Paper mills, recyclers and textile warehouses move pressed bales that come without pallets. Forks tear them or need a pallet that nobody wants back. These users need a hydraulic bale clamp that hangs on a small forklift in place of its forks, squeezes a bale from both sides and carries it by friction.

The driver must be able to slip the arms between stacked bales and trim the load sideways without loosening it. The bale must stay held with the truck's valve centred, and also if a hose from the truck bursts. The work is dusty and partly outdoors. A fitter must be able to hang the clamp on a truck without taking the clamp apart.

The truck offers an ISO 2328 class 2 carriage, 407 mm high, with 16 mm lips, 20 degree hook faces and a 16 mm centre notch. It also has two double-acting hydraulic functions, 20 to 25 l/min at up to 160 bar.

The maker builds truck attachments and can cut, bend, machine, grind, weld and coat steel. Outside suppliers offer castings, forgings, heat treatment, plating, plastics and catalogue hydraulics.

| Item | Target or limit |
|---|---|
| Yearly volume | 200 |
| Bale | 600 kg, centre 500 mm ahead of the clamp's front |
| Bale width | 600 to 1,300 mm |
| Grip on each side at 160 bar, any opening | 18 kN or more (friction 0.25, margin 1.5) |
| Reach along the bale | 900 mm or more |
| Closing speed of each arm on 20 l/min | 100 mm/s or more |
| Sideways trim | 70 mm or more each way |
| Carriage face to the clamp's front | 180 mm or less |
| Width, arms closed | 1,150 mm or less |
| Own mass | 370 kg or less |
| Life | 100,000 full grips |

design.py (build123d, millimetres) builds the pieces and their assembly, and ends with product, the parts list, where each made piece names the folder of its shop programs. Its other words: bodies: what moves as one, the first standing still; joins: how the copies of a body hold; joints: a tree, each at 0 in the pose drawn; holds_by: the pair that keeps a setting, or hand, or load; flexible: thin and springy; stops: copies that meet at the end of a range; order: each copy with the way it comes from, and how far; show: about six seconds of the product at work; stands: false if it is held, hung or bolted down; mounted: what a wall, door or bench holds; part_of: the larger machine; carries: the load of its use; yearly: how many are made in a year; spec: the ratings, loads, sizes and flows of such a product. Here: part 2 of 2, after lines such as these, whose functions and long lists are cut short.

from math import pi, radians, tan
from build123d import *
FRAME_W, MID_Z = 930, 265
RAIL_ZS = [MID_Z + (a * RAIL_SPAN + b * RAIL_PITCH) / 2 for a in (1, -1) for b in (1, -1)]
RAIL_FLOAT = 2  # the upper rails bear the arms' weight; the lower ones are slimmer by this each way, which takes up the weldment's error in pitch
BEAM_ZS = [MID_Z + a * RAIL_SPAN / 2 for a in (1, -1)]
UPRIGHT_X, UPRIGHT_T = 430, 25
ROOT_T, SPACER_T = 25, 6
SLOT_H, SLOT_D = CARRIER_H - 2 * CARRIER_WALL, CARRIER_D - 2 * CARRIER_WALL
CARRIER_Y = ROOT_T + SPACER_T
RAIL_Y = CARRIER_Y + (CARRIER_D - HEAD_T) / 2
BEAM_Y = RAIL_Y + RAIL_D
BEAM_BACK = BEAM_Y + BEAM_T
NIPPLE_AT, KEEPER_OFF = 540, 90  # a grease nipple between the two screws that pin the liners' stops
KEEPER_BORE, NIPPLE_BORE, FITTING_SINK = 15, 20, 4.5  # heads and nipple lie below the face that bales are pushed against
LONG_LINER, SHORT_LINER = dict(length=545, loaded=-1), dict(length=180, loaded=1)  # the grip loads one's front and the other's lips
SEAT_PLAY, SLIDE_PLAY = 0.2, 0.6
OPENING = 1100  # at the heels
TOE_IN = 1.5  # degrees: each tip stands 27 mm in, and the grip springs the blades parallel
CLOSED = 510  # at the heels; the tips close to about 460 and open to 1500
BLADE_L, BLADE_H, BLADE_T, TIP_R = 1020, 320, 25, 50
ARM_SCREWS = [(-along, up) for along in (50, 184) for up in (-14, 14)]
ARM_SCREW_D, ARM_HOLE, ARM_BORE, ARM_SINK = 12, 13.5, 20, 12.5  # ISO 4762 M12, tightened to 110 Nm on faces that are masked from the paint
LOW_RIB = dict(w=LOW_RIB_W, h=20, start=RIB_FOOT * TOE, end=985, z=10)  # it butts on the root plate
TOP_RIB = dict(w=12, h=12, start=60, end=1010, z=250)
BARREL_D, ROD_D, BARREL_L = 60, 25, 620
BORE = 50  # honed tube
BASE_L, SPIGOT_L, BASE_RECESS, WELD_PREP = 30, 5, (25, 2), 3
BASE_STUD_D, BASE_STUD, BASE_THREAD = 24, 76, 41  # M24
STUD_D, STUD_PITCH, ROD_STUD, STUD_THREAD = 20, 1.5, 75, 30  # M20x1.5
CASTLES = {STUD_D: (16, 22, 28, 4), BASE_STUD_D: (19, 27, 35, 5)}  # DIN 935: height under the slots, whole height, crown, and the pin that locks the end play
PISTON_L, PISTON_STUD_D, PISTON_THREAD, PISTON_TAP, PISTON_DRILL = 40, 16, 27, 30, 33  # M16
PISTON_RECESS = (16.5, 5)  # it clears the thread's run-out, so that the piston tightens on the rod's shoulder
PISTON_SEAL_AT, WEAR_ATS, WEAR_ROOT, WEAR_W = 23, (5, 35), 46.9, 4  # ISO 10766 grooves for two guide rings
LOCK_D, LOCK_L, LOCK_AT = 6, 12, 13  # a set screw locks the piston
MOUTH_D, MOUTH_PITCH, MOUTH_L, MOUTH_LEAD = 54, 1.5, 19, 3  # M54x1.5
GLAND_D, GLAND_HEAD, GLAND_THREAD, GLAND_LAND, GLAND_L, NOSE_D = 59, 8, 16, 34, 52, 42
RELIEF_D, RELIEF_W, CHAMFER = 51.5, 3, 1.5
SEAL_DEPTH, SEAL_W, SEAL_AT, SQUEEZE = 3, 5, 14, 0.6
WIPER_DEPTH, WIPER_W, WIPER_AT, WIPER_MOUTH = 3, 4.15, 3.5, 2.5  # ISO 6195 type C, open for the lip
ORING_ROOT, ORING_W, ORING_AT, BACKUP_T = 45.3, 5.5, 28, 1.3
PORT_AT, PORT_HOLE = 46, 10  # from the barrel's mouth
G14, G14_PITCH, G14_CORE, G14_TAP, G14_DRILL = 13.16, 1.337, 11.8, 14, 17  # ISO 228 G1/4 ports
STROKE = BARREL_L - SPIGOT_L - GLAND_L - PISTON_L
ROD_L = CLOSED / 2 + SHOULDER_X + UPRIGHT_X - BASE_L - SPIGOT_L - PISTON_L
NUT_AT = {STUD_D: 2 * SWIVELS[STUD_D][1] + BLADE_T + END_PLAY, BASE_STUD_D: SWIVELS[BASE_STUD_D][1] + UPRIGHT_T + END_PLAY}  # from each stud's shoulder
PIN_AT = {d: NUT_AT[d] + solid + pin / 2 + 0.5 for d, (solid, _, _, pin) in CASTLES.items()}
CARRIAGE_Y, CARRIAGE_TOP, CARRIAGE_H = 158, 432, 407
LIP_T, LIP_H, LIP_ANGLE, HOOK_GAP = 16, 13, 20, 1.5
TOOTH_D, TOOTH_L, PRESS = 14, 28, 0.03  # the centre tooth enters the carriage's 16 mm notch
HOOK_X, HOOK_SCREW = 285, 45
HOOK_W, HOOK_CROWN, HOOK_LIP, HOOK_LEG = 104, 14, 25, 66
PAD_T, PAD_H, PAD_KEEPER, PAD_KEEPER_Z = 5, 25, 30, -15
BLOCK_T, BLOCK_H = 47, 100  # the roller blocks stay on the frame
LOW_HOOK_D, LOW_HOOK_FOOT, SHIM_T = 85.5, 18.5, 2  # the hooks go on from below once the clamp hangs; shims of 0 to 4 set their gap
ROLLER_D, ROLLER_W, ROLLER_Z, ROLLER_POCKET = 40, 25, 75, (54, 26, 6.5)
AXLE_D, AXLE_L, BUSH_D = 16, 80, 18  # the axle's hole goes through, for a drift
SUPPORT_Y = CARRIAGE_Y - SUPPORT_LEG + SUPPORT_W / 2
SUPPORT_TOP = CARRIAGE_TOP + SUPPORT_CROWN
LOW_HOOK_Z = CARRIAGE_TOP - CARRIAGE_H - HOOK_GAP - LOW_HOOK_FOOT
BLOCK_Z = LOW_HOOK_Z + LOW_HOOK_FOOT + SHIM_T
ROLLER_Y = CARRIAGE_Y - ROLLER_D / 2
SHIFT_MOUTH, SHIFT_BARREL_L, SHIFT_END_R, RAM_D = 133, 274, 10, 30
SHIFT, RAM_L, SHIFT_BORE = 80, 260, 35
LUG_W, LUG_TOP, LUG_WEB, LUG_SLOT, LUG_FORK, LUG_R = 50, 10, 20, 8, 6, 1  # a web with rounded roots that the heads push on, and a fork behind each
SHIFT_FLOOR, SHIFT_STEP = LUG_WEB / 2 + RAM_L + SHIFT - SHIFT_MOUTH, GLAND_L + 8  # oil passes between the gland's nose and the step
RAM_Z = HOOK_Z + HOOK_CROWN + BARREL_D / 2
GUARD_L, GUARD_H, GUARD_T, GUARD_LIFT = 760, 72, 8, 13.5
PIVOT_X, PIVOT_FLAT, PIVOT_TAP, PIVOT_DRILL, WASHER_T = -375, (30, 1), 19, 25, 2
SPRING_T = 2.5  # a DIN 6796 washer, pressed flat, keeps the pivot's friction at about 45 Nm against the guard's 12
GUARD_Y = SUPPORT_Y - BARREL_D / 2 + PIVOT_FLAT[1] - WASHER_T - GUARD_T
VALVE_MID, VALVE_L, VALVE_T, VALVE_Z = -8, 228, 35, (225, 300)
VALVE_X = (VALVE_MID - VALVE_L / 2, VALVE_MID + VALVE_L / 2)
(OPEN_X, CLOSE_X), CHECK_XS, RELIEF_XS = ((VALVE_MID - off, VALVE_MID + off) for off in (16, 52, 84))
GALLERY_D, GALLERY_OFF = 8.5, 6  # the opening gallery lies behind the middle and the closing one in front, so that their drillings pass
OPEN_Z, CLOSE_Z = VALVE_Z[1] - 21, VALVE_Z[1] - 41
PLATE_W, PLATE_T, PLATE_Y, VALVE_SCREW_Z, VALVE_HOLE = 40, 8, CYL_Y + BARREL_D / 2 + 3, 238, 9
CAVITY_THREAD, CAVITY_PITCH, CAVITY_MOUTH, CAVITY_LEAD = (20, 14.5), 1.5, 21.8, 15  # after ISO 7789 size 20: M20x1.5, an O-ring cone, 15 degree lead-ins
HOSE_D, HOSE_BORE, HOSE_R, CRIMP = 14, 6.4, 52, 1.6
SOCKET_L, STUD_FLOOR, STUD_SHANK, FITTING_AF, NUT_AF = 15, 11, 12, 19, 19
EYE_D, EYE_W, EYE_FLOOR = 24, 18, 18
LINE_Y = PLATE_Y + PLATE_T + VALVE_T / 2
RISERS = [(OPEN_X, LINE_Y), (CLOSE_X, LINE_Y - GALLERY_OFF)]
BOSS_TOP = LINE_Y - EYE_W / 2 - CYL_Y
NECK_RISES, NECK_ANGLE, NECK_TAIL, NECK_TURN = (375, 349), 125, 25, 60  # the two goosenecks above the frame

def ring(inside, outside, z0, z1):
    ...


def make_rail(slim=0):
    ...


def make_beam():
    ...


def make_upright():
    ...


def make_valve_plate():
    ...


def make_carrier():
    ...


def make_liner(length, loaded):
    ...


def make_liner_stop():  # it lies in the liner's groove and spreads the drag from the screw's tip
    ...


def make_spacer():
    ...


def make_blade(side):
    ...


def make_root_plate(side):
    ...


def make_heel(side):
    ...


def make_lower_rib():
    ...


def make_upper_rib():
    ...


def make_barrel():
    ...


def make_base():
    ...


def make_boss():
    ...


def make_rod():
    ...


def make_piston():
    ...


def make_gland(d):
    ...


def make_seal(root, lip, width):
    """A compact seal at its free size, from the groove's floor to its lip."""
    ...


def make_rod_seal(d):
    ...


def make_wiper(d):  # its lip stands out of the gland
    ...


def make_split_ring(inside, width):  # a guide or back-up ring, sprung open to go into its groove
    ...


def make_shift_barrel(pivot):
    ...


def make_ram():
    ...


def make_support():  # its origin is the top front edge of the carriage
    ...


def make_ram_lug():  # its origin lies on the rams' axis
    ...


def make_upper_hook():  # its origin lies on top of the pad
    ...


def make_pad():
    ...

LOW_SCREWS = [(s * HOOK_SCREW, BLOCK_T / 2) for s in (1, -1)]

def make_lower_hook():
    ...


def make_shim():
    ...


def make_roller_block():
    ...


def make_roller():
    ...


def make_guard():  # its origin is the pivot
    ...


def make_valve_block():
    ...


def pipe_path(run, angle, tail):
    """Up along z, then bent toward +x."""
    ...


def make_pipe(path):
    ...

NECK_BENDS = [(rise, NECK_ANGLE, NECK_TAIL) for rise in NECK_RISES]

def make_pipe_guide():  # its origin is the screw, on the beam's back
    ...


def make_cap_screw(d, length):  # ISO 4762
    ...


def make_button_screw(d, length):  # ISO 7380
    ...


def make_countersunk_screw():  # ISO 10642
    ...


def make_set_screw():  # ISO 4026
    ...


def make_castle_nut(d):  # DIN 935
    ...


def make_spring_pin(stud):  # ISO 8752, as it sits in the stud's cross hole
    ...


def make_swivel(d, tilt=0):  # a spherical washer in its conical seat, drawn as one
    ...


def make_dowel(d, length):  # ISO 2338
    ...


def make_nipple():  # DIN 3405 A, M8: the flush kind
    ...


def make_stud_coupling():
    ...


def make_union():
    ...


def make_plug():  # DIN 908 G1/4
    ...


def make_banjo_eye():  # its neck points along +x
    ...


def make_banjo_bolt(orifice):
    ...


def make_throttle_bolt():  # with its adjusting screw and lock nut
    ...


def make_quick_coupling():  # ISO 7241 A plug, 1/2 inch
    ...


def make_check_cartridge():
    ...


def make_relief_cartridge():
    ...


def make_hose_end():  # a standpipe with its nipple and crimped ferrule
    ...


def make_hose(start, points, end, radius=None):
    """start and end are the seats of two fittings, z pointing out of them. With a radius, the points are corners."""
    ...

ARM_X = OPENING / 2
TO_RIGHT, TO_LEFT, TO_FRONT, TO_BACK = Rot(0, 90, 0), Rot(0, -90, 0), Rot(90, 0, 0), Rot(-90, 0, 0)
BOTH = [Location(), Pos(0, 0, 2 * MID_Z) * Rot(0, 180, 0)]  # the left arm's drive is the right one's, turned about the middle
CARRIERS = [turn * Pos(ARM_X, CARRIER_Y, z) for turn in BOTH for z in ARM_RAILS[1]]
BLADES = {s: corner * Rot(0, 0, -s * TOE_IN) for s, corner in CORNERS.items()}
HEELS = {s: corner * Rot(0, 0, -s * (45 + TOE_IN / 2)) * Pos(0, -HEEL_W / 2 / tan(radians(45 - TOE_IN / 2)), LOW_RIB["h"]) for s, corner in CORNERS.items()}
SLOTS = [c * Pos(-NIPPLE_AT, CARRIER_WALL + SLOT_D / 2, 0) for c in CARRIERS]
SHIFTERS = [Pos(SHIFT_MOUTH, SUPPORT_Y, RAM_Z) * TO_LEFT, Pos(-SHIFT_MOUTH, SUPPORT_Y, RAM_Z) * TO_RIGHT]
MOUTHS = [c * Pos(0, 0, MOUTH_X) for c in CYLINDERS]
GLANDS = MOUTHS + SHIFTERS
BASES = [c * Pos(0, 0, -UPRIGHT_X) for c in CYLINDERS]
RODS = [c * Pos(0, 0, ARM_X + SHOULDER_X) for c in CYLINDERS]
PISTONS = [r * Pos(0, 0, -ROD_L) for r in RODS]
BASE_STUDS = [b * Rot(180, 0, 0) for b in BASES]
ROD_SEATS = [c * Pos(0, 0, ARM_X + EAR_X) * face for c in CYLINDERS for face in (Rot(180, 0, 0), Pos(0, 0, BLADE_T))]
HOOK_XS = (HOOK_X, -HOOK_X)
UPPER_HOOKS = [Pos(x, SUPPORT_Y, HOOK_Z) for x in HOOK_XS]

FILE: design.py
HOOK_BACK = BEAM_BACK + HOOK_W - SUPPORT_Y
PORTS = [m * Pos(0, 0, -PORT_AT) for m in MOUTHS] + [b * Pos(0, 0, BASE_L / 2) for b in BASES] + [s * Pos(0, 0, -PORT_AT) for s in SHIFTERS]
BANJOS = [Pos(p.position) * Pos(0, BOSS_TOP, 0) * TO_BACK * Rot(0, 0, neck) for p, neck in zip(PORTS, (90, 90, 0, 200, 150, 0))]

EYE_SEATS = [b * Pos(EYE_FLOOR, 0, EYE_W / 2) * TO_RIGHT for b in BANJOS]
STUDS = [Pos(VALVE_X[0], LINE_Y + GALLERY_OFF, OPEN_Z) * TO_LEFT, *[Pos(x, LINE_Y + y, VALVE_Z[0]) * Rot(180, 0, 0) for x, y in ((OPEN_X, GALLERY_OFF), (CHECK_XS[1], 0), (CHECK_XS[0], 0))],
         *[Pos(x, y, VALVE_Z[1]) for x, y in RISERS]]
PLUGS = [Pos(VALVE_X[0], LINE_Y - GALLERY_OFF, CLOSE_Z) * TO_LEFT, *[Pos(VALVE_X[1], LINE_Y + y, z) * TO_RIGHT for y, z in ((-GALLERY_OFF, CLOSE_Z), (GALLERY_OFF, OPEN_Z))]]
STUD_SEATS = [s * Pos(0, 0, STUD_FLOOR) for s in STUDS]
NECKS = [s * Rot(0, 0, NECK_TURN) for s in STUD_SEATS[4:]]
UNIONS = [n * Plane(pipe_path(*bend) @ 1, z_dir=pipe_path(*bend) % 1).location * Pos(0, 0, 8) for n, bend in zip(NECKS, NECK_BENDS)]
COUPLINGS = [Plane(at, z_dir=way).location for at, way in (((260, 270, 485), (1, 0, -0.8)), ((240, 300, 455), (1, 0, -0.7)), ((220, 170, 562), (1, 0, -0.25)), ((220, 212, 548), (1, -0.25, 0.25)))]
FREE_SEATS = [c * Rot(180, 0, 0) for c in COUPLINGS]
HOSES = {  # seat, points on the way, seat
    "Upper base hose": (STUD_SEATS[0], [(-265, LINE_Y + GALLERY_OFF / 2, 294)], EYE_SEATS[2]),
    "Lower base hose": (STUD_SEATS[1], [(OPEN_X, LINE_Y + GALLERY_OFF, 75), (150, LINE_Y, 75), (EYE_SEATS[3] * Pos(0, 0, 195)).position], EYE_SEATS[3], HOSE_R),
    "Opening hose": (UNIONS[0], [(125, 262, 575)], FREE_SEATS[0]),
    "Closing hose": (UNIONS[1], [(125, 284, 542)], FREE_SEATS[1]),
    "Right shift hose": (EYE_SEATS[4], [(20, 215, 495)], FREE_SEATS[2]),
    "Left shift hose": (EYE_SEATS[5], [(-10, 232, 500), (75, 239, 514)], FREE_SEATS[3]),
    **{name: (a, [(seat.position.X, LINE_Y, z) for seat in (a, b)], b, HOSE_R)  # these two hang in loops behind the lower beam
       for name, a, z, b in (("Upper rod hose", STUD_SEATS[2], 100, EYE_SEATS[0]), ("Lower rod hose", STUD_SEATS[3], 90, EYE_SEATS[1]))},
}

if __name__ == "__main__":
    rail, beam, upright, carrier, spacer = make_rail(), make_beam(), make_upright(), make_carrier(), make_spacer()
    long_liner, short_liner, liner_stop = make_liner(**LONG_LINER), make_liner(**SHORT_LINER), make_liner_stop()
    barrel, base, boss, rod, piston = make_barrel(), make_base(), make_boss(), make_rod(), make_piston()
    upper_hook, pad, lower_hook, roller = make_upper_hook(), make_pad(), make_lower_hook(), make_roller()
    low_rib, top_rib, nipple = make_lower_rib(), make_upper_rib(), make_nipple()
    assembly = Compound(children=[
        *[Pos(0, RAIL_Y, z) * rail for z in RAIL_ZS[:2]],  # Rail
        *[Pos(0, RAIL_Y, z) * make_rail(RAIL_FLOAT) for z in RAIL_ZS[2:]],  # Lower rail
        *[Pos(0, BEAM_Y, z) * beam for z in BEAM_ZS],  # Beam
        *[turn * Pos(-UPRIGHT_X, 0, MID_Z) * upright for turn in BOTH],  # Upright
        *[Pos(x, PLATE_Y, MID_Z) * make_valve_plate() for x in RELIEF_XS],  # Valve plate
        *[c * carrier for c in CARRIERS],  # Carrier
        *[s * long_liner for s in SLOTS],  # Long liner
        *[s * Rot(0, 180, 0) * short_liner for s in SLOTS],  # Short liner
        *[s * Pos(x, (SEAT_PLAY - SLOT_D) / 2, 0) * liner_stop for s in SLOTS for x in (KEEPER_OFF, -KEEPER_OFF)],  # Liner stop
        *[c * Pos(x - NIPPLE_AT, FITTING_SINK, 0) * TO_FRONT * make_button_screw(8, 10) for c in CARRIERS for x in (KEEPER_OFF, -KEEPER_OFF)],  # Liner screw
        *[c * Pos(-NIPPLE_AT, FITTING_SINK, 0) * TO_FRONT * nipple for c in CARRIERS],  # Grease nipple
        *[c * Pos(0, -SPACER_T, 0) * spacer for c in CARRIERS],  # Spacer
        *[c * Pos(x, ARM_SINK - CARRIER_Y, z) * TO_FRONT * make_cap_screw(ARM_SCREW_D, 30) for c in CARRIERS for x, z in ARM_SCREWS],  # Arm screw
        BLADES[1] * make_blade(1),  # Right blade-1
        BLADES[-1] * make_blade(-1),  # Left blade-1
        Pos(ARM_X, 0, 0) * make_root_plate(1),  # Right root plate-1
        Pos(-ARM_X, 0, 0) * make_root_plate(-1),  # Left root plate-1
        HEELS[1] * make_heel(1),  # Right heel-1
        HEELS[-1] * make_heel(-1),  # Left heel-1
        *[b * Pos(0, 0, LOW_RIB["z"]) * Rot(0, 90 - s * 90, 0) * low_rib for s, b in BLADES.items()],  # Lower rib
        *[b * Pos(0, 0, TOP_RIB["z"]) * Rot(0, 90 - s * 90, 0) * top_rib for s, b in BLADES.items()],  # Upper rib
        *[m * barrel for m in MOUTHS],  # Barrel
        *[b * base for b in BASES],  # Cylinder base
        *[p * Pos(0, BARREL_D / 2, 0) * TO_BACK * boss for p in PORTS],  # Port boss
        *[r * rod for r in RODS],  # Piston rod
        *[p * piston for p in PISTONS],  # Piston
        *[p * Pos(0, PISTON_STUD_D / 2 + LOCK_L, -LOCK_AT) * TO_BACK * make_set_screw() for p in PISTONS],  # Piston screw
        *[m * make_gland(ROD_D) for m in MOUTHS],  # Gland
        *[s * make_gland(RAM_D) for s in SHIFTERS],  # Shift gland
        *[p * Pos(0, 0, -PISTON_SEAL_AT) * make_seal(BORE - 2 * SEAL_DEPTH, BORE + 2 * SQUEEZE, SEAL_W - 1) for p in PISTONS],  # Piston seal

        *[p * Pos(0, 0, -at) * make_split_ring(WEAR_ROOT, WEAR_W - 0.2) for p in PISTONS for at in WEAR_ATS],  # Guide ring
        *[m * Pos(0, 0, -SEAL_AT) * make_rod_seal(ROD_D) for m in MOUTHS],  # Rod seal
        *[s * Pos(0, 0, -SEAL_AT) * make_rod_seal(RAM_D) for s in SHIFTERS],  # Ram seal
        *[m * Pos(0, 0, WIPER_AT) * make_wiper(ROD_D) for m in MOUTHS],  # Rod wiper
        *[s * Pos(0, 0, WIPER_AT) * make_wiper(RAM_D) for s in SHIFTERS],  # Ram wiper
        *[m * Pos(0, 0, -ORING_AT - BACKUP_T / 2) * Torus(48 / 2, 3 / 2) for m in GLANDS],  # Gland O-ring
        *[m * Pos(0, 0, (ORING_W - BACKUP_T) / 2 - ORING_AT) * make_split_ring(ORING_ROOT, BACKUP_T) for m in GLANDS],  # Back-up ring
        *[b * Pos(0, 0, UPRIGHT_T) * make_swivel(BASE_STUD_D) for b in BASE_STUDS],  # Base washer

        *[b * Pos(0, 0, NUT_AT[BASE_STUD_D]) * make_castle_nut(BASE_STUD_D) for b in BASE_STUDS],  # Base nut
        *[b * Pos(0, 0, PIN_AT[BASE_STUD_D]) * make_spring_pin(BASE_STUD_D) for b in BASE_STUDS],  # Base pin
        *[s * make_swivel(STUD_D, TOE_IN) for s in ROD_SEATS],  # Rod washer
        *[r * Pos(0, 0, NUT_AT[STUD_D]) * make_castle_nut(STUD_D) for r in RODS],  # Rod nut
        *[r * Pos(0, 0, PIN_AT[STUD_D]) * make_spring_pin(STUD_D) for r in RODS],  # Rod pin
        SHIFTERS[0] * make_shift_barrel(False),  # Right shift barrel-1
        SHIFTERS[1] * make_shift_barrel(True),  # Left shift barrel-1
        *[Pos(0, SUPPORT_Y, RAM_Z) * way * Pos(0, 0, LUG_WEB / 2) * make_ram() for way in (TO_RIGHT, TO_LEFT)],  # Ram
        Pos(0, SUPPORT_Y, RAM_Z) * make_ram_lug(),  # Ram lug-1
        Pos(0, CARRIAGE_Y, CARRIAGE_TOP) * make_support(),  # Support-1
        Pos(0, CARRIAGE_Y + LIP_T / 2, SUPPORT_TOP - TOOTH_L) * make_dowel(TOOTH_D, TOOTH_L),  # Centre tooth-1
        *[h * upper_hook for h in UPPER_HOOKS],  # Upper hook
        *[h * pad for h in UPPER_HOOKS],  # Slide pad
        *[h * Pos(PAD_KEEPER, HOOK_BACK, PAD_KEEPER_Z) * TO_BACK * make_cap_screw(8, 16) for h in UPPER_HOOKS],  # Pad screw
        *[h * Pos(-PAD_KEEPER, HOOK_BACK, PAD_KEEPER_Z) * TO_BACK * nipple for h in UPPER_HOOKS],  # Grease nipple
        *[Pos(x, BEAM_BACK, LOW_HOOK_Z) * lower_hook for x in HOOK_XS],  # Lower hook
        *[Pos(x, BEAM_BACK, BLOCK_Z - SHIM_T) * make_shim() for x in HOOK_XS],  # Hook shim
        *[Pos(x + dx, BEAM_BACK + dy, LOW_HOOK_Z) * Rot(180, 0, 0) * make_countersunk_screw() for x in HOOK_XS for dx, dy in LOW_SCREWS],  # Lower hook screw
        *[Pos(x, BEAM_BACK, BLOCK_Z) * make_roller_block() for x in HOOK_XS],  # Roller block
        *[Pos(x, ROLLER_Y, ROLLER_Z) * roller for x in HOOK_XS],  # Roller
        *[Pos(x, ROLLER_Y, ROLLER_Z) * ring(AXLE_D + 0.06, BUSH_D + PRESS, -ROLLER_W / 2, ROLLER_W / 2) for x in HOOK_XS],  # Roller bush
        *[Pos(x, ROLLER_Y, BLOCK_Z + BLOCK_H - AXLE_L) * make_dowel(AXLE_D, AXLE_L) for x in HOOK_XS],  # Roller axle
        *[Pos(x + s * HOOK_SCREW, BEAM_Y, z) * TO_FRONT * make_cap_screw(16, 35) for z in BEAM_ZS for x in HOOK_XS for s in (1, -1)],  # Hook screw
        Pos(PIVOT_X, GUARD_Y, RAM_Z) * Rot(0, -GUARD_LIFT, 0) * make_guard(),  # Guard-1
        Pos(PIVOT_X, GUARD_Y + GUARD_T, RAM_Z) * TO_BACK * ring(10.5, 20, 0, WASHER_T),  # Guard washer-1
        Pos(PIVOT_X, GUARD_Y, RAM_Z) * TO_FRONT * ring(10.5, 23, 0, SPRING_T),  # Spring washer-1
        Pos(PIVOT_X, GUARD_Y - SPRING_T, RAM_Z) * TO_FRONT * make_button_screw(10, 25),  # Guard screw-1
        Pos(0, LINE_Y, 0) * make_valve_block(),  # Valve block-1
        *[Pos(x, LINE_Y + VALVE_T / 2, VALVE_SCREW_Z) * TO_BACK * make_cap_screw(8, 45) for x in RELIEF_XS],  # Valve screw
        *[Pos(x, LINE_Y, VALVE_Z[1]) * make_check_cartridge() for x in CHECK_XS],  # Check valve
        Pos(RELIEF_XS[1], LINE_Y, VALVE_Z[1]) * make_relief_cartridge(),  # Relief valve-1
        Pos(RELIEF_XS[0], LINE_Y, VALVE_Z[1]) * make_relief_cartridge(),  # Opening relief valve-1
        *[p * make_plug() for p in PLUGS],  # Gauge plug
        *[s * make_stud_coupling() for s in STUDS],  # Stud coupling
        *[b * make_banjo_eye() for b in BANJOS],  # Banjo eye
        *[b * make_banjo_bolt(6) for b in BANJOS[:2]],  # Banjo bolt
        *[b * make_throttle_bolt() for b in BANJOS[2:]],  # Throttle bolt
        Pos(VALVE_MID, BEAM_BACK, BEAM_ZS[0]) * make_pipe_guide(),  # Pipe guide-1
        Pos(VALVE_MID, BEAM_Y, BEAM_ZS[0]) * TO_FRONT * make_cap_screw(8, 35),  # Guide screw-1
        NECKS[0] * make_pipe(pipe_path(*NECK_BENDS[0])),  # Opening pipe-1
        NECKS[1] * make_pipe(pipe_path(*NECK_BENDS[1])),  # Closing pipe-1
        *[u * make_union() for u in UNIONS],  # Union
        make_hose(*HOSES["Upper base hose"]),  # Upper base hose-1
        make_hose(*HOSES["Lower base hose"]),  # Lower base hose-1
        make_hose(*HOSES["Opening hose"]),  # Opening hose-1
        make_hose(*HOSES["Closing hose"]),  # Closing hose-1
        make_hose(*HOSES["Right shift hose"]),  # Right shift hose-1
        make_hose(*HOSES["Left shift hose"]),  # Left shift hose-1
        make_hose(*HOSES["Upper rod hose"]),  # Upper rod hose-1
        make_hose(*HOSES["Lower rod hose"]),  # Lower rod hose-1
        *[seat * make_hose_end() for run in HOSES.values() for seat in run[::2]],  # Hose end
        *[c * make_quick_coupling() for c in COUPLINGS],  # Quick coupling
    ])


# ---- The product

PAINT, BROWN = "#93a3aa paint", "#5e463c paint"
S355 = "structural steel S355"
HIGH_STRENGTH, TEMPERED = "wear steel 450 HB", "alloy steel 42CrMo4"  # both are bought quenched and tempered; only the rollers are hardened again
RIGHT, LEFT, FRONT, BACK, ABOVE, BELOW = [1, 0, 0], [-1, 0, 0], [0, -1, 0], [0, 1, 0], [0, 0, 1], [0, 0, -1]
SIDES = [(1, "Right", RIGHT, LEFT), (2, "Left", LEFT, RIGHT)]  # copy number, name, outward, inward
SHUT = (CLOSED - OPENING) / 2
BAR, LOAD, LOAD_CENTRE = 160, 6870, 500  # one relief valve limits closing to this; the other limits opening to 70 bar, 13.7 kN against the rod's buckling load of 48
ROLL = round(SHIFT / (pi * ROLLER_D) * 360)
GRIP = round(BAR / 10 * pi / 4 * (BORE**2 - ROD_D**2))


def copies(piece, first, last=None):
    return [f"{piece}-{n}" for n in range(first, (last or first) + 1)]


def made(material, finish, *names, **more):
    return {n: {"folder": n.lower().replace(" ", "_"), "material": material, "finish": finish, **more} for n in names}


def thread(d, pitch, z0, z1, male=True):
    return {"male": male, "d": d, "pitch": pitch, "from": [0, 0, z0], "to": [0, 0, z1]}


def fitting(name, *threads):
    return {"bought": name, "material": "steel", "finish": "zinc steel", "threads": list(threads)}


def rubber(name, **more):
    return {"bought": name, "material": "rubber NBR", "finish": "black rubber", **more}


def urethane(name):
    return {"bought": f"{name}, polyurethane, 400 bar", "material": "TPU", "finish": "black rubber"}


def start(name):
    return {"put": [name]}


def put(way, travel, *names):
    return {"put": list(names), "from": way, "travel": travel}


def along(seat, travel, *names):
    return put([round(v, 4) for v in Plane(seat).z_dir], travel, *names)


def group(name, *steps):
    return {"group": name, "steps": list(steps)}


PORT_THREAD, CARTRIDGE_THREAD = thread(G14, G14_PITCH, 0, -STUD_SHANK), thread(CAVITY_THREAD[0], CAVITY_PITCH, 0, -12)
ON_FRAME = {"Rail": 2, "Lower rail": 2, "Beam": 2, "Upright": 2, "Valve plate": 2, "Barrel": 2, "Cylinder base": 2, "Port boss": 6, "Gland": 2, "Rod seal": 2, "Rod wiper": 2,
            "Shift gland": 2, "Ram seal": 2, "Ram wiper": 2, "Gland O-ring": 4, "Back-up ring": 4, "Base washer": 2, "Base nut": 2, "Base pin": 2,
            "Right shift barrel": 1, "Left shift barrel": 1, "Upper hook": 2, "Slide pad": 2, "Pad screw": 2, "Roller block": 2, "Roller axle": 2, "Hook screw": 8,
            "Lower hook": 2, "Hook shim": 2, "Lower hook screw": 4, "Guard washer": 1, "Spring washer": 1, "Guard screw": 1,
            "Valve block": 1, "Valve screw": 2, "Check valve": 2, "Relief valve": 1, "Opening relief valve": 1,
            "Gauge plug": 3, "Stud coupling": 6, "Banjo eye": 6, "Banjo bolt": 2, "Throttle bolt": 4, "Pipe guide": 1, "Guide screw": 1, "Opening pipe": 1, "Closing pipe": 1,
            "Union": 2, "Hose end": 16, "Quick coupling": 4, **dict.fromkeys(HOSES, 1)}
ON_ARM = {"Lower rib": 1, "Upper rib": 1, "Piston rod": 1, "Piston": 1, "Piston screw": 1, "Piston seal": 1, "Guide ring": 2, "Rod washer": 2, "Rod nut": 1, "Rod pin": 1,
          "Carrier": 2, "Spacer": 2, "Grease nipple": 2, "Long liner": 2, "Short liner": 2, "Liner stop": 4, "Liner screw": 4, "Arm screw": 8}
PIPES = {"Opening pipe-1": ["Stud coupling-5", "Union-1"], "Closing pipe-1": ["Stud coupling-6", "Union-2"]}
HOSE_FITTINGS = ["Stud coupling-1", "Banjo eye-3", "Stud coupling-2", "Banjo eye-4", "Union-1", "Quick coupling-1", "Union-2", "Quick coupling-2",
                 "Banjo eye-5", "Quick coupling-3", "Banjo eye-6", "Quick coupling-4", "Stud coupling-3", "Banjo eye-1", "Stud coupling-4", "Banjo eye-2"]  # one for each hose end


def welds(n, name):
    blade, root, heel, shifter = (f"{name} {piece}-1" for piece in ("blade", "root plate", "heel", "shift barrel"))
    return [(root, blade), (heel, blade), (heel, root), (f"Lower rib-{n}", blade), (f"Lower rib-{n}", root), (f"Upper rib-{n}", blade),
            *[(f"Beam-{n}", other) for other in (*copies("Rail" if n == 1 else "Lower rail", 1, 2), *copies("Upright", 1, 2), *copies("Valve plate", 1, 2))],
            (f"Cylinder base-{n}", f"Barrel-{n}"), (f"Port boss-{n}", f"Barrel-{n}"), (f"Port boss-{n + 2}", f"Cylinder base-{n}"), (f"Port boss-{n + 4}", shifter), (f"Upper hook-{n}", shifter)]


def gland_step(gland, rod, n, k, head, nose):
    return group(f"gland {k}", start(f"{gland}-{n}"), put(head, 40, f"{rod} seal-{n}"), put(head, 20, f"{rod} wiper-{n}"), put(nose, 40, f"Back-up ring-{k}"), put(nose, 40, f"Gland O-ring-{k}"))


def cylinder_steps(n, name, out, inward):
    return [group(f"barrel {n}", start(f"Barrel-{n}"), put(inward, 20, f"Cylinder base-{n}"), put(BACK, 20, f"Port boss-{n}", f"Port boss-{n + 2}")),
            gland_step("Gland", "Rod", n, n, out, inward),
            group(f"rod {n}", start(f"Piston rod-{n}"), put(inward, 320, f"@gland {n}"), put(inward, 40, f"Piston-{n}"), put(BACK, 25, f"Piston screw-{n}"),
                  put(inward, 45, f"Guide ring-{2 * n - 1}"), put(inward, 40, f"Piston seal-{n}"), put(inward, 20, f"Guide ring-{2 * n}")),
            group(f"cylinder {n}", start(f"@barrel {n}"), put(out, 320, f"@rod {n}")),
            {"put": [f"@cylinder {n}"], "path": [[85 * out[0], 0, 0], [0, -100, 0]]}, put(inward, 60, f"Base washer-{n}"), put(inward, 40, f"Base nut-{n}"), put(FRONT, 40, f"Base pin-{n}")]


def carrier_steps(n, name, out, inward):
    return [step for k in (2 * n - 1, 2 * n) for step in (
        *[group(f"{size} liner {k}", start(f"{size} liner-{k}"), put(FRONT, 10, f"Liner stop-{stop}")) for size, stop in (("Long", 2 * k - 1), ("Short", 2 * k))],
        group(f"carrier {k}", start(f"Carrier-{k}"), put(out, 570, f"@Long liner {k}"), put(inward, 200, f"@Short liner {k}"),
              put(FRONT, 25, *copies("Liner screw", 2 * k - 1, 2 * k), f"Grease nipple-{k}")), put(out, 660, f"@carrier {k}"))]


def arm_steps(n, name, out, inward):
    return [group(f"arm {n}", start(f"{name} blade-1"), put(inward, 30, f"{name} root plate-1"), put(inward, 30, f"Lower rib-{n}"), put(inward, 30, f"Upper rib-{n}"), put(inward, 30, f"{name} heel-1")),
            put(FRONT, 30, *copies("Spacer", 2 * n - 1, 2 * n)), put(out, 80, f"Rod washer-{2 * n - 1}"), {"put": [f"@arm {n}"], "path": [[70 * out[0], 0, 0], [0, -100, 0]]},
            put(FRONT, 45, *copies("Arm screw", 8 * n - 7, 8 * n)), put(out, 45, f"Rod washer-{2 * n}"), put(out, 30, f"Rod nut-{n}"), put(FRONT, 35, f"Rod pin-{n}")]


def hook_steps(n, name, out, inward):
    return [gland_step("Shift gland", "Ram", n, n + 2, inward, out),
            group(f"upper hook {n}", start(f"{name} shift barrel-1"), put(BELOW, 20, f"Upper hook-{n}"), put(BACK, 20, f"Port boss-{n + 4}"), put(inward, 70, f"@gland {n + 2}"),
                  put(inward, 150, f"Ram-{n}"), put(BELOW, 80, f"Slide pad-{n}"), put(BACK, 25, f"Pad screw-{n}", f"Grease nipple-{n + 4}")),
            group(f"roller {n}", start(f"Roller-{n}"), put(ABOVE, 30, f"Roller bush-{n}")),
            group(f"roller block {n}", start(f"Roller block-{n}"), put(BACK, 50, f"@roller {n}"), put(ABOVE, 90, f"Roller axle-{n}"))]


def hose_step(k, name):
    """Both ends are crimped on, then the far fitting goes on."""
    near, far = (seat * Rot(180, 0, 0) for seat in HOSES[name][::2])
    return group(name, start(f"{name}-1"), along(near, 40, f"Hose end-{2 * k + 1}"), along(far, 40, f"Hose end-{2 * k + 2}"), along(far, 20, HOSE_FITTINGS[2 * k + 1]))


product = {
    "name": "Hydraulic bale clamp", "yearly": 200, "part_of": "forklift truck", "stands": False,
    "mounted": ["Support-1"],  # the support is fast to the carriage; the rollers run on its lower bar
    "pieces": {
        **made(S355, "#5e463c steel", "Rail", "Lower rail"),
        **made(S355, PAINT, "Beam", "Valve plate", "Spacer", "Cylinder base", "Port boss", "Support", "Ram lug", "Upper hook", "Lower hook", "Roller block", "Right heel", "Left heel"),
        **made(S355, BROWN, "Guard", "Opening pipe", "Closing pipe"),
        **made(HIGH_STRENGTH, PAINT, "Right blade", "Left blade", "Right root plate", "Left root plate", "Lower rib", "Upper rib", "Upright"),
        **made(TEMPERED, PAINT, "Carrier"),
        **made(S355, PAINT, "Barrel", "Right shift barrel", "Left shift barrel", threads=[thread(MOUTH_D, MOUTH_PITCH, 0, -GLAND_THREAD, False)]),
        **made("ductile iron", "blackened steel", "Gland", "Shift gland", threads=[thread(MOUTH_D, MOUTH_PITCH, -RELIEF_W, -GLAND_THREAD)]),
        **made("ductile iron", "cast iron", "Piston", threads=[thread(PISTON_STUD_D, 2, -PISTON_RECESS[1], -PISTON_TAP, False)]),
        **made(TEMPERED, "chrome", "Piston rod", threads=[thread(PISTON_STUD_D, 2, -ROD_L - RELIEF_W, -ROD_L - PISTON_THREAD), thread(STUD_D, STUD_PITCH, ROD_STUD - STUD_THREAD, ROD_STUD)]),
        **made("steel C45", "chrome", "Ram"),
        **made(TEMPERED, "blackened steel", "Roller"),
        **made("PTFE-filled fabric laminate", "black plastic", "Long liner", "Short liner"),
        **made("PA6", "black plastic", "Slide pad", "Pipe guide"),
        **made(S355, "zinc steel", "Valve block", "Liner stop", "Hook shim"),
        **{name: {"bought": size} for name, size in {  # screws are class 10.9 with a black zinc-flake coat, and go in with thread-locking compound, as do the glands; neither is listed
            "Arm screw": "ISO4762 M12x30", "Liner screw": "ISO7380 M8x10", "Pad screw": "ISO4762 M8x16", "Hook screw": "ISO4762 M16x35", "Valve screw": "ISO4762 M8x45",
            "Guard screw": "ISO7380 M10x25", "Guard washer": "ISO7089 M10", "Lower hook screw": "ISO10642 M12x40", "Piston screw": "ISO4026 M6x12",
            "Guide screw": "ISO4762 M8x35", "Centre tooth": "ISO2338 14x28", "Roller axle": "ISO2338 16x80"}.items()},
        "Base nut": fitting("castle nut DIN 935 M24", thread(BASE_STUD_D, 3, 0, CASTLES[BASE_STUD_D][0], False)),
        "Rod nut": fitting("castle nut DIN 935 M20x1.5", thread(STUD_D, STUD_PITCH, 0, CASTLES[STUD_D][0], False)),
        "Base pin": fitting("spring pin ISO 8752 5x35"), "Rod pin": fitting("spring pin ISO 8752 4x28"),
        "Base washer": fitting("spherical washer with conical seat DIN 6319 C and D, M24"), "Rod washer": fitting("spherical washer with conical seat DIN 6319 C and D, M20"),
        "Spring washer": {"bought": "conical spring washer DIN 6796 M10", "material": "spring steel", "finish": "blackened steel"},
        "Roller bush": {"bought": "wrapped plain bush 16x18x25, PTFE lined", "material": "bronze", "finish": "bronze"},
        "Gland O-ring": rubber("ORING 45x3"), "Piston seal": urethane("compact piston seal 50x44x5"),
        "Rod seal": urethane("compact rod seal 25x31x5"), "Rod wiper": urethane("wiper seal 25x31x4"), "Ram seal": urethane("compact rod seal 30x36x5"), "Ram wiper": urethane("wiper seal 30x36x4"),

        **{name: {"bought": size, "material": "PTFE", "finish": "white plastic", "flexible": True} for name, size in (
            ("Guide ring", "split guide ring 50x46.9x4, bronze-filled PTFE"), ("Back-up ring", "split back-up ring 50x45.3x1.3, PTFE"))},
        **{name: rubber("wire-braided hydraulic hose 2SC DN6 NBR, 400 bar, bend radius 50") for name in HOSES},
        "Grease nipple": fitting("flush grease nipple DIN 3405 A M8", thread(8, 1.25, 0, -6)),
        "Check valve": fitting("pilot-operated check valve cartridge M20x1.5, ratio 4:1, 30 l/min, 350 bar, with thermal relief at 250 bar", CARTRIDGE_THREAD),
        "Relief valve": fitting("relief valve cartridge M20x1.5, nose to side, 30 l/min, adjustable 125 to 160 bar", CARTRIDGE_THREAD),
        "Opening relief valve": fitting("differential-area relief valve cartridge M20x1.5, side to nose, 30 l/min, set to 70 bar", CARTRIDGE_THREAD),
        "Gauge plug": fitting("socket screw plug DIN 908 G1/4 with seal", PORT_THREAD), "Stud coupling": fitting("straight stud coupling 10L G1/4", PORT_THREAD),
        "Banjo bolt": fitting("banjo bolt G1/4", PORT_THREAD), "Throttle bolt": fitting("adjustable throttle banjo bolt G1/4", PORT_THREAD),  # set for even arms, and to 3 l/min for the sideshift
        "Banjo eye": fitting("banjo body 10L G1/4 with sealing rings"), "Union": fitting("straight union 10L"), "Hose end": fitting("crimp hose fitting DN6 with 10 mm standpipe"),
        "Quick coupling": fitting("quick coupling plug ISO 7241 A 1/2 inch, 45 l/min, 250 bar, 10L"),
    },
    "bodies": {
        "support": ["Support-1", "Centre tooth-1", "Ram lug-1", "Ram-1", "Ram-2"],
        "frame": [*[c for piece, count in ON_FRAME.items() for c in copies(piece, 1, count)], *copies("Grease nipple", 5, 6)],
        **{f"{name} arm": [f"{name} blade-1", f"{name} root plate-1", f"{name} heel-1", *[c for piece, each in ON_ARM.items() for c in copies(piece, each * (n - 1) + 1, each * n)]] for n, name, *_ in SIDES},
        **{f"{name} roller": [f"Roller-{n}", f"Roller bush-{n}"] for n, name, *_ in SIDES},
        "guard": ["Guard-1"],
    },

    "joins": [
        *[[*pair, "weld"] for n, name, *_ in SIDES for pair in welds(n, name)], ["Ram lug-1", "Support-1", "weld"],  # MAG; full penetration at root plates, heels and the lower ribs' butts, fillets elsewhere
        *[[f"{inner}-{n}", f"{outer}-{n}", "press"] for n in (1, 2) for inner, outer in (("Roller axle", "Roller block"), ("Roller bush", "Roller"), ("Base pin", "Cylinder base"), ("Rod pin", "Piston rod"))],
        ["Centre tooth-1", "Support-1", "press"],
        *[[f"Hose end-{2 * k + e}", f"{name}-1", "crimp"] for k, name in enumerate(HOSES) for e in (1, 2)],
        *[[f"Hose end-{k}", nut, "crimp"] for k, nut in enumerate(HOSE_FITTINGS, 1)], *[[pipe, nut, "crimp"] for pipe, nuts in PIPES.items() for nut in nuts],
    ],
    "joints": [
        {"name": "sideshift", "type": "slide", "on": "support", "moves": "frame", "at": [0, SUPPORT_Y, RAM_Z], "axis": RIGHT, "range": [-SHIFT, SHIFT]},
        *[{"name": f"{name} arm", "type": "slide", "on": "frame", "moves": f"{name} arm", "at": list(PISTONS[n - 1].position), "axis": out, "range": [SHUT, SHUT + STROKE]} for n, name, out, _ in SIDES],
        *[{"name": f"{name} roller", "type": "hinge", "on": "frame", "moves": f"{name} roller", "at": [out[0] * HOOK_X, ROLLER_Y, ROLLER_Z], "axis": ABOVE} for _, name, out, _ in SIDES],
        {"name": "guard", "type": "hinge", "on": "frame", "moves": "guard", "at": [PIVOT_X, GUARD_Y, RAM_Z], "axis": FRONT, "range": [-GUARD_LIFT, 0], "holds_by": ["Spring washer-1", "Guard-1"]},
    ],
    "stops": [
        *[{"joint": f"{name} arm", "at": at, "between": [f"Piston-{n}", f"{stop}-{n}"]} for n, name, *_ in SIDES for at, stop in ((SHUT, "Cylinder base"), (SHUT + STROKE, "Gland"))],
        *[{"joint": "sideshift", "at": inward[0] * SHIFT, "between": [f"Ram-{n}", f"{name} shift barrel-1"]} for n, name, _, inward in SIDES],
        *[{"joint": "guard", "at": at, "between": ["Guard-1", stop]} for at, stop in ((-GUARD_LIFT, "Upper hook-1"), (0, "Upper hook-2"))],
    ],
    "order": [
        start("Beam-1"), put(FRONT, 30, "Rail-1", "Rail-2"), put(BACK, 130, "Upright-1", "Upright-2"), put(FRONT, 30, "Beam-2"), put(FRONT, 30, *copies("Lower rail", 1, 2)), put(BACK, 30, *copies("Valve plate", 1, 2)),
        *[step for stage in (cylinder_steps, carrier_steps, arm_steps, hook_steps) for side in SIDES for step in stage(*side)],
        *[hose_step(k, name) for k, name in enumerate(HOSES)],
        group("valve", start("Valve block-1"), put(ABOVE, 80, *copies("Check valve", 1, 2), "Relief valve-1", "Opening relief valve-1", *copies("Stud coupling", 5, 6)),
              put(LEFT, 25, "Gauge plug-1", "Stud coupling-1"), put(RIGHT, 25, *copies("Gauge plug", 2, 3)), put(BELOW, 25, *copies("Stud coupling", 2, 4)),
              put(LEFT, 25, "@Upper base hose"), *[put(BELOW, 25, f"@{name} hose") for name in ("Lower rod", "Upper rod", "Lower base")]),
        put(BACK, 80, "@valve"), put(BACK, 60, *copies("Valve screw", 1, 2), *copies("Banjo bolt", 1, 2), *copies("Throttle bolt", 1, 2)),
        put(BACK, 30, "Pipe guide-1"), put(FRONT, 110, "Guide screw-1"),
        group("sideshift", start("Support-1"), put(ABOVE, 20, "Ram lug-1"), put(BELOW, 30, "Centre tooth-1"), put(ABOVE, 80, "@upper hook 1"), put(ABOVE, 80, "@upper hook 2")),
        put(BACK, 60, "@sideshift"), put(BACK, 40, "@roller block 1", "@roller block 2"), put(FRONT, 110, *copies("Hook screw", 1, 8)),
        put(BELOW, 10, *copies("Hook shim", 1, 2)), put(BELOW, 20, *copies("Lower hook", 1, 2)), put(BELOW, 45, *copies("Lower hook screw", 1, 4)),
        put(FRONT, 10, "Guard washer-1"), put(ABOVE, 100, "Guard-1"), put(FRONT, 10, "Spring washer-1"), put(FRONT, 40, "Guard screw-1"),
        put(BACK, 30, *copies("Banjo eye", 5, 6)), put(BACK, 40, *copies("Throttle bolt", 3, 4)), along(EYE_SEATS[5], 20, "@Left shift hose"), along(EYE_SEATS[4], 20, "@Right shift hose"),
        *[step for k, name in ((2, "Closing"), (1, "Opening")) for step in (put(ABOVE, 450, f"{name} pipe-1"), along(UNIONS[k - 1], 20, f"Union-{k}"), along(UNIONS[k - 1], 20, f"@{name} hose"))],
    ],
    "show": [{"move": {"guard": -GUARD_LIFT, "Right arm": SHUT + STROKE, "Left arm": SHUT + STROKE}, "seconds": 1.2}, {"move": {"Right arm": SHUT, "Left arm": SHUT}, "seconds": 2},
             *[{"move": {"sideshift": s * SHIFT, "Right roller": s * ROLL, "Left roller": s * ROLL}, "seconds": seconds} for s, seconds in ((1, 0.6), (-1, 1), (0, 0.6))],
             {"move": {"Right arm": 0, "Left arm": 0}, "seconds": 1}],
    "carries": [{"on": ["Right blade-1", "Left blade-1"], "newtons": LOAD}],
    "spec": {
        "grams": 353000, "mates": [["Valve block-1", "G1/4"]],
        "work": [{"drive": f"{name} arm", "by": "fluid", "out": f"{name} arm", "travel": STROKE, "newtons": 18000, "rated": GRIP} for _, name, *_ in SIDES],
        "loads": [{"on": "Left blade-1", "newtons": GRIP, "way": LEFT, "at": list((BLADES[-1] * Pos(0, -LOAD_CENTRE, BLADE_H / 2)).position)}, {"in": "Barrel-1", "bar": BAR}, {"in": "Valve block-1", "bar": BAR}],
        "flows": [{"of": "oil", "bar": BAR, "in": [*riser, VALVE_Z[1] - G14_TAP], "out": list(chamber.position), "bore": 4}
                  for riser, chambers in ((RISERS[1], [m * Pos(0, ROD_D / 2 + 6, -2 * GLAND_L) for m in MOUTHS]), (RISERS[0], [b * Pos(0, 0, 2 * BASE_L) for b in BASES])) for chamber in chambers]
                 + [{"of": "oil", "bar": BAR, "in": list(c.position), "out": list((s * Pos(0, 0, 20 - SHIFT_FLOOR)).position), "bore": 2} for c, s in zip(COUPLINGS[2:], SHIFTERS)],
    },
}
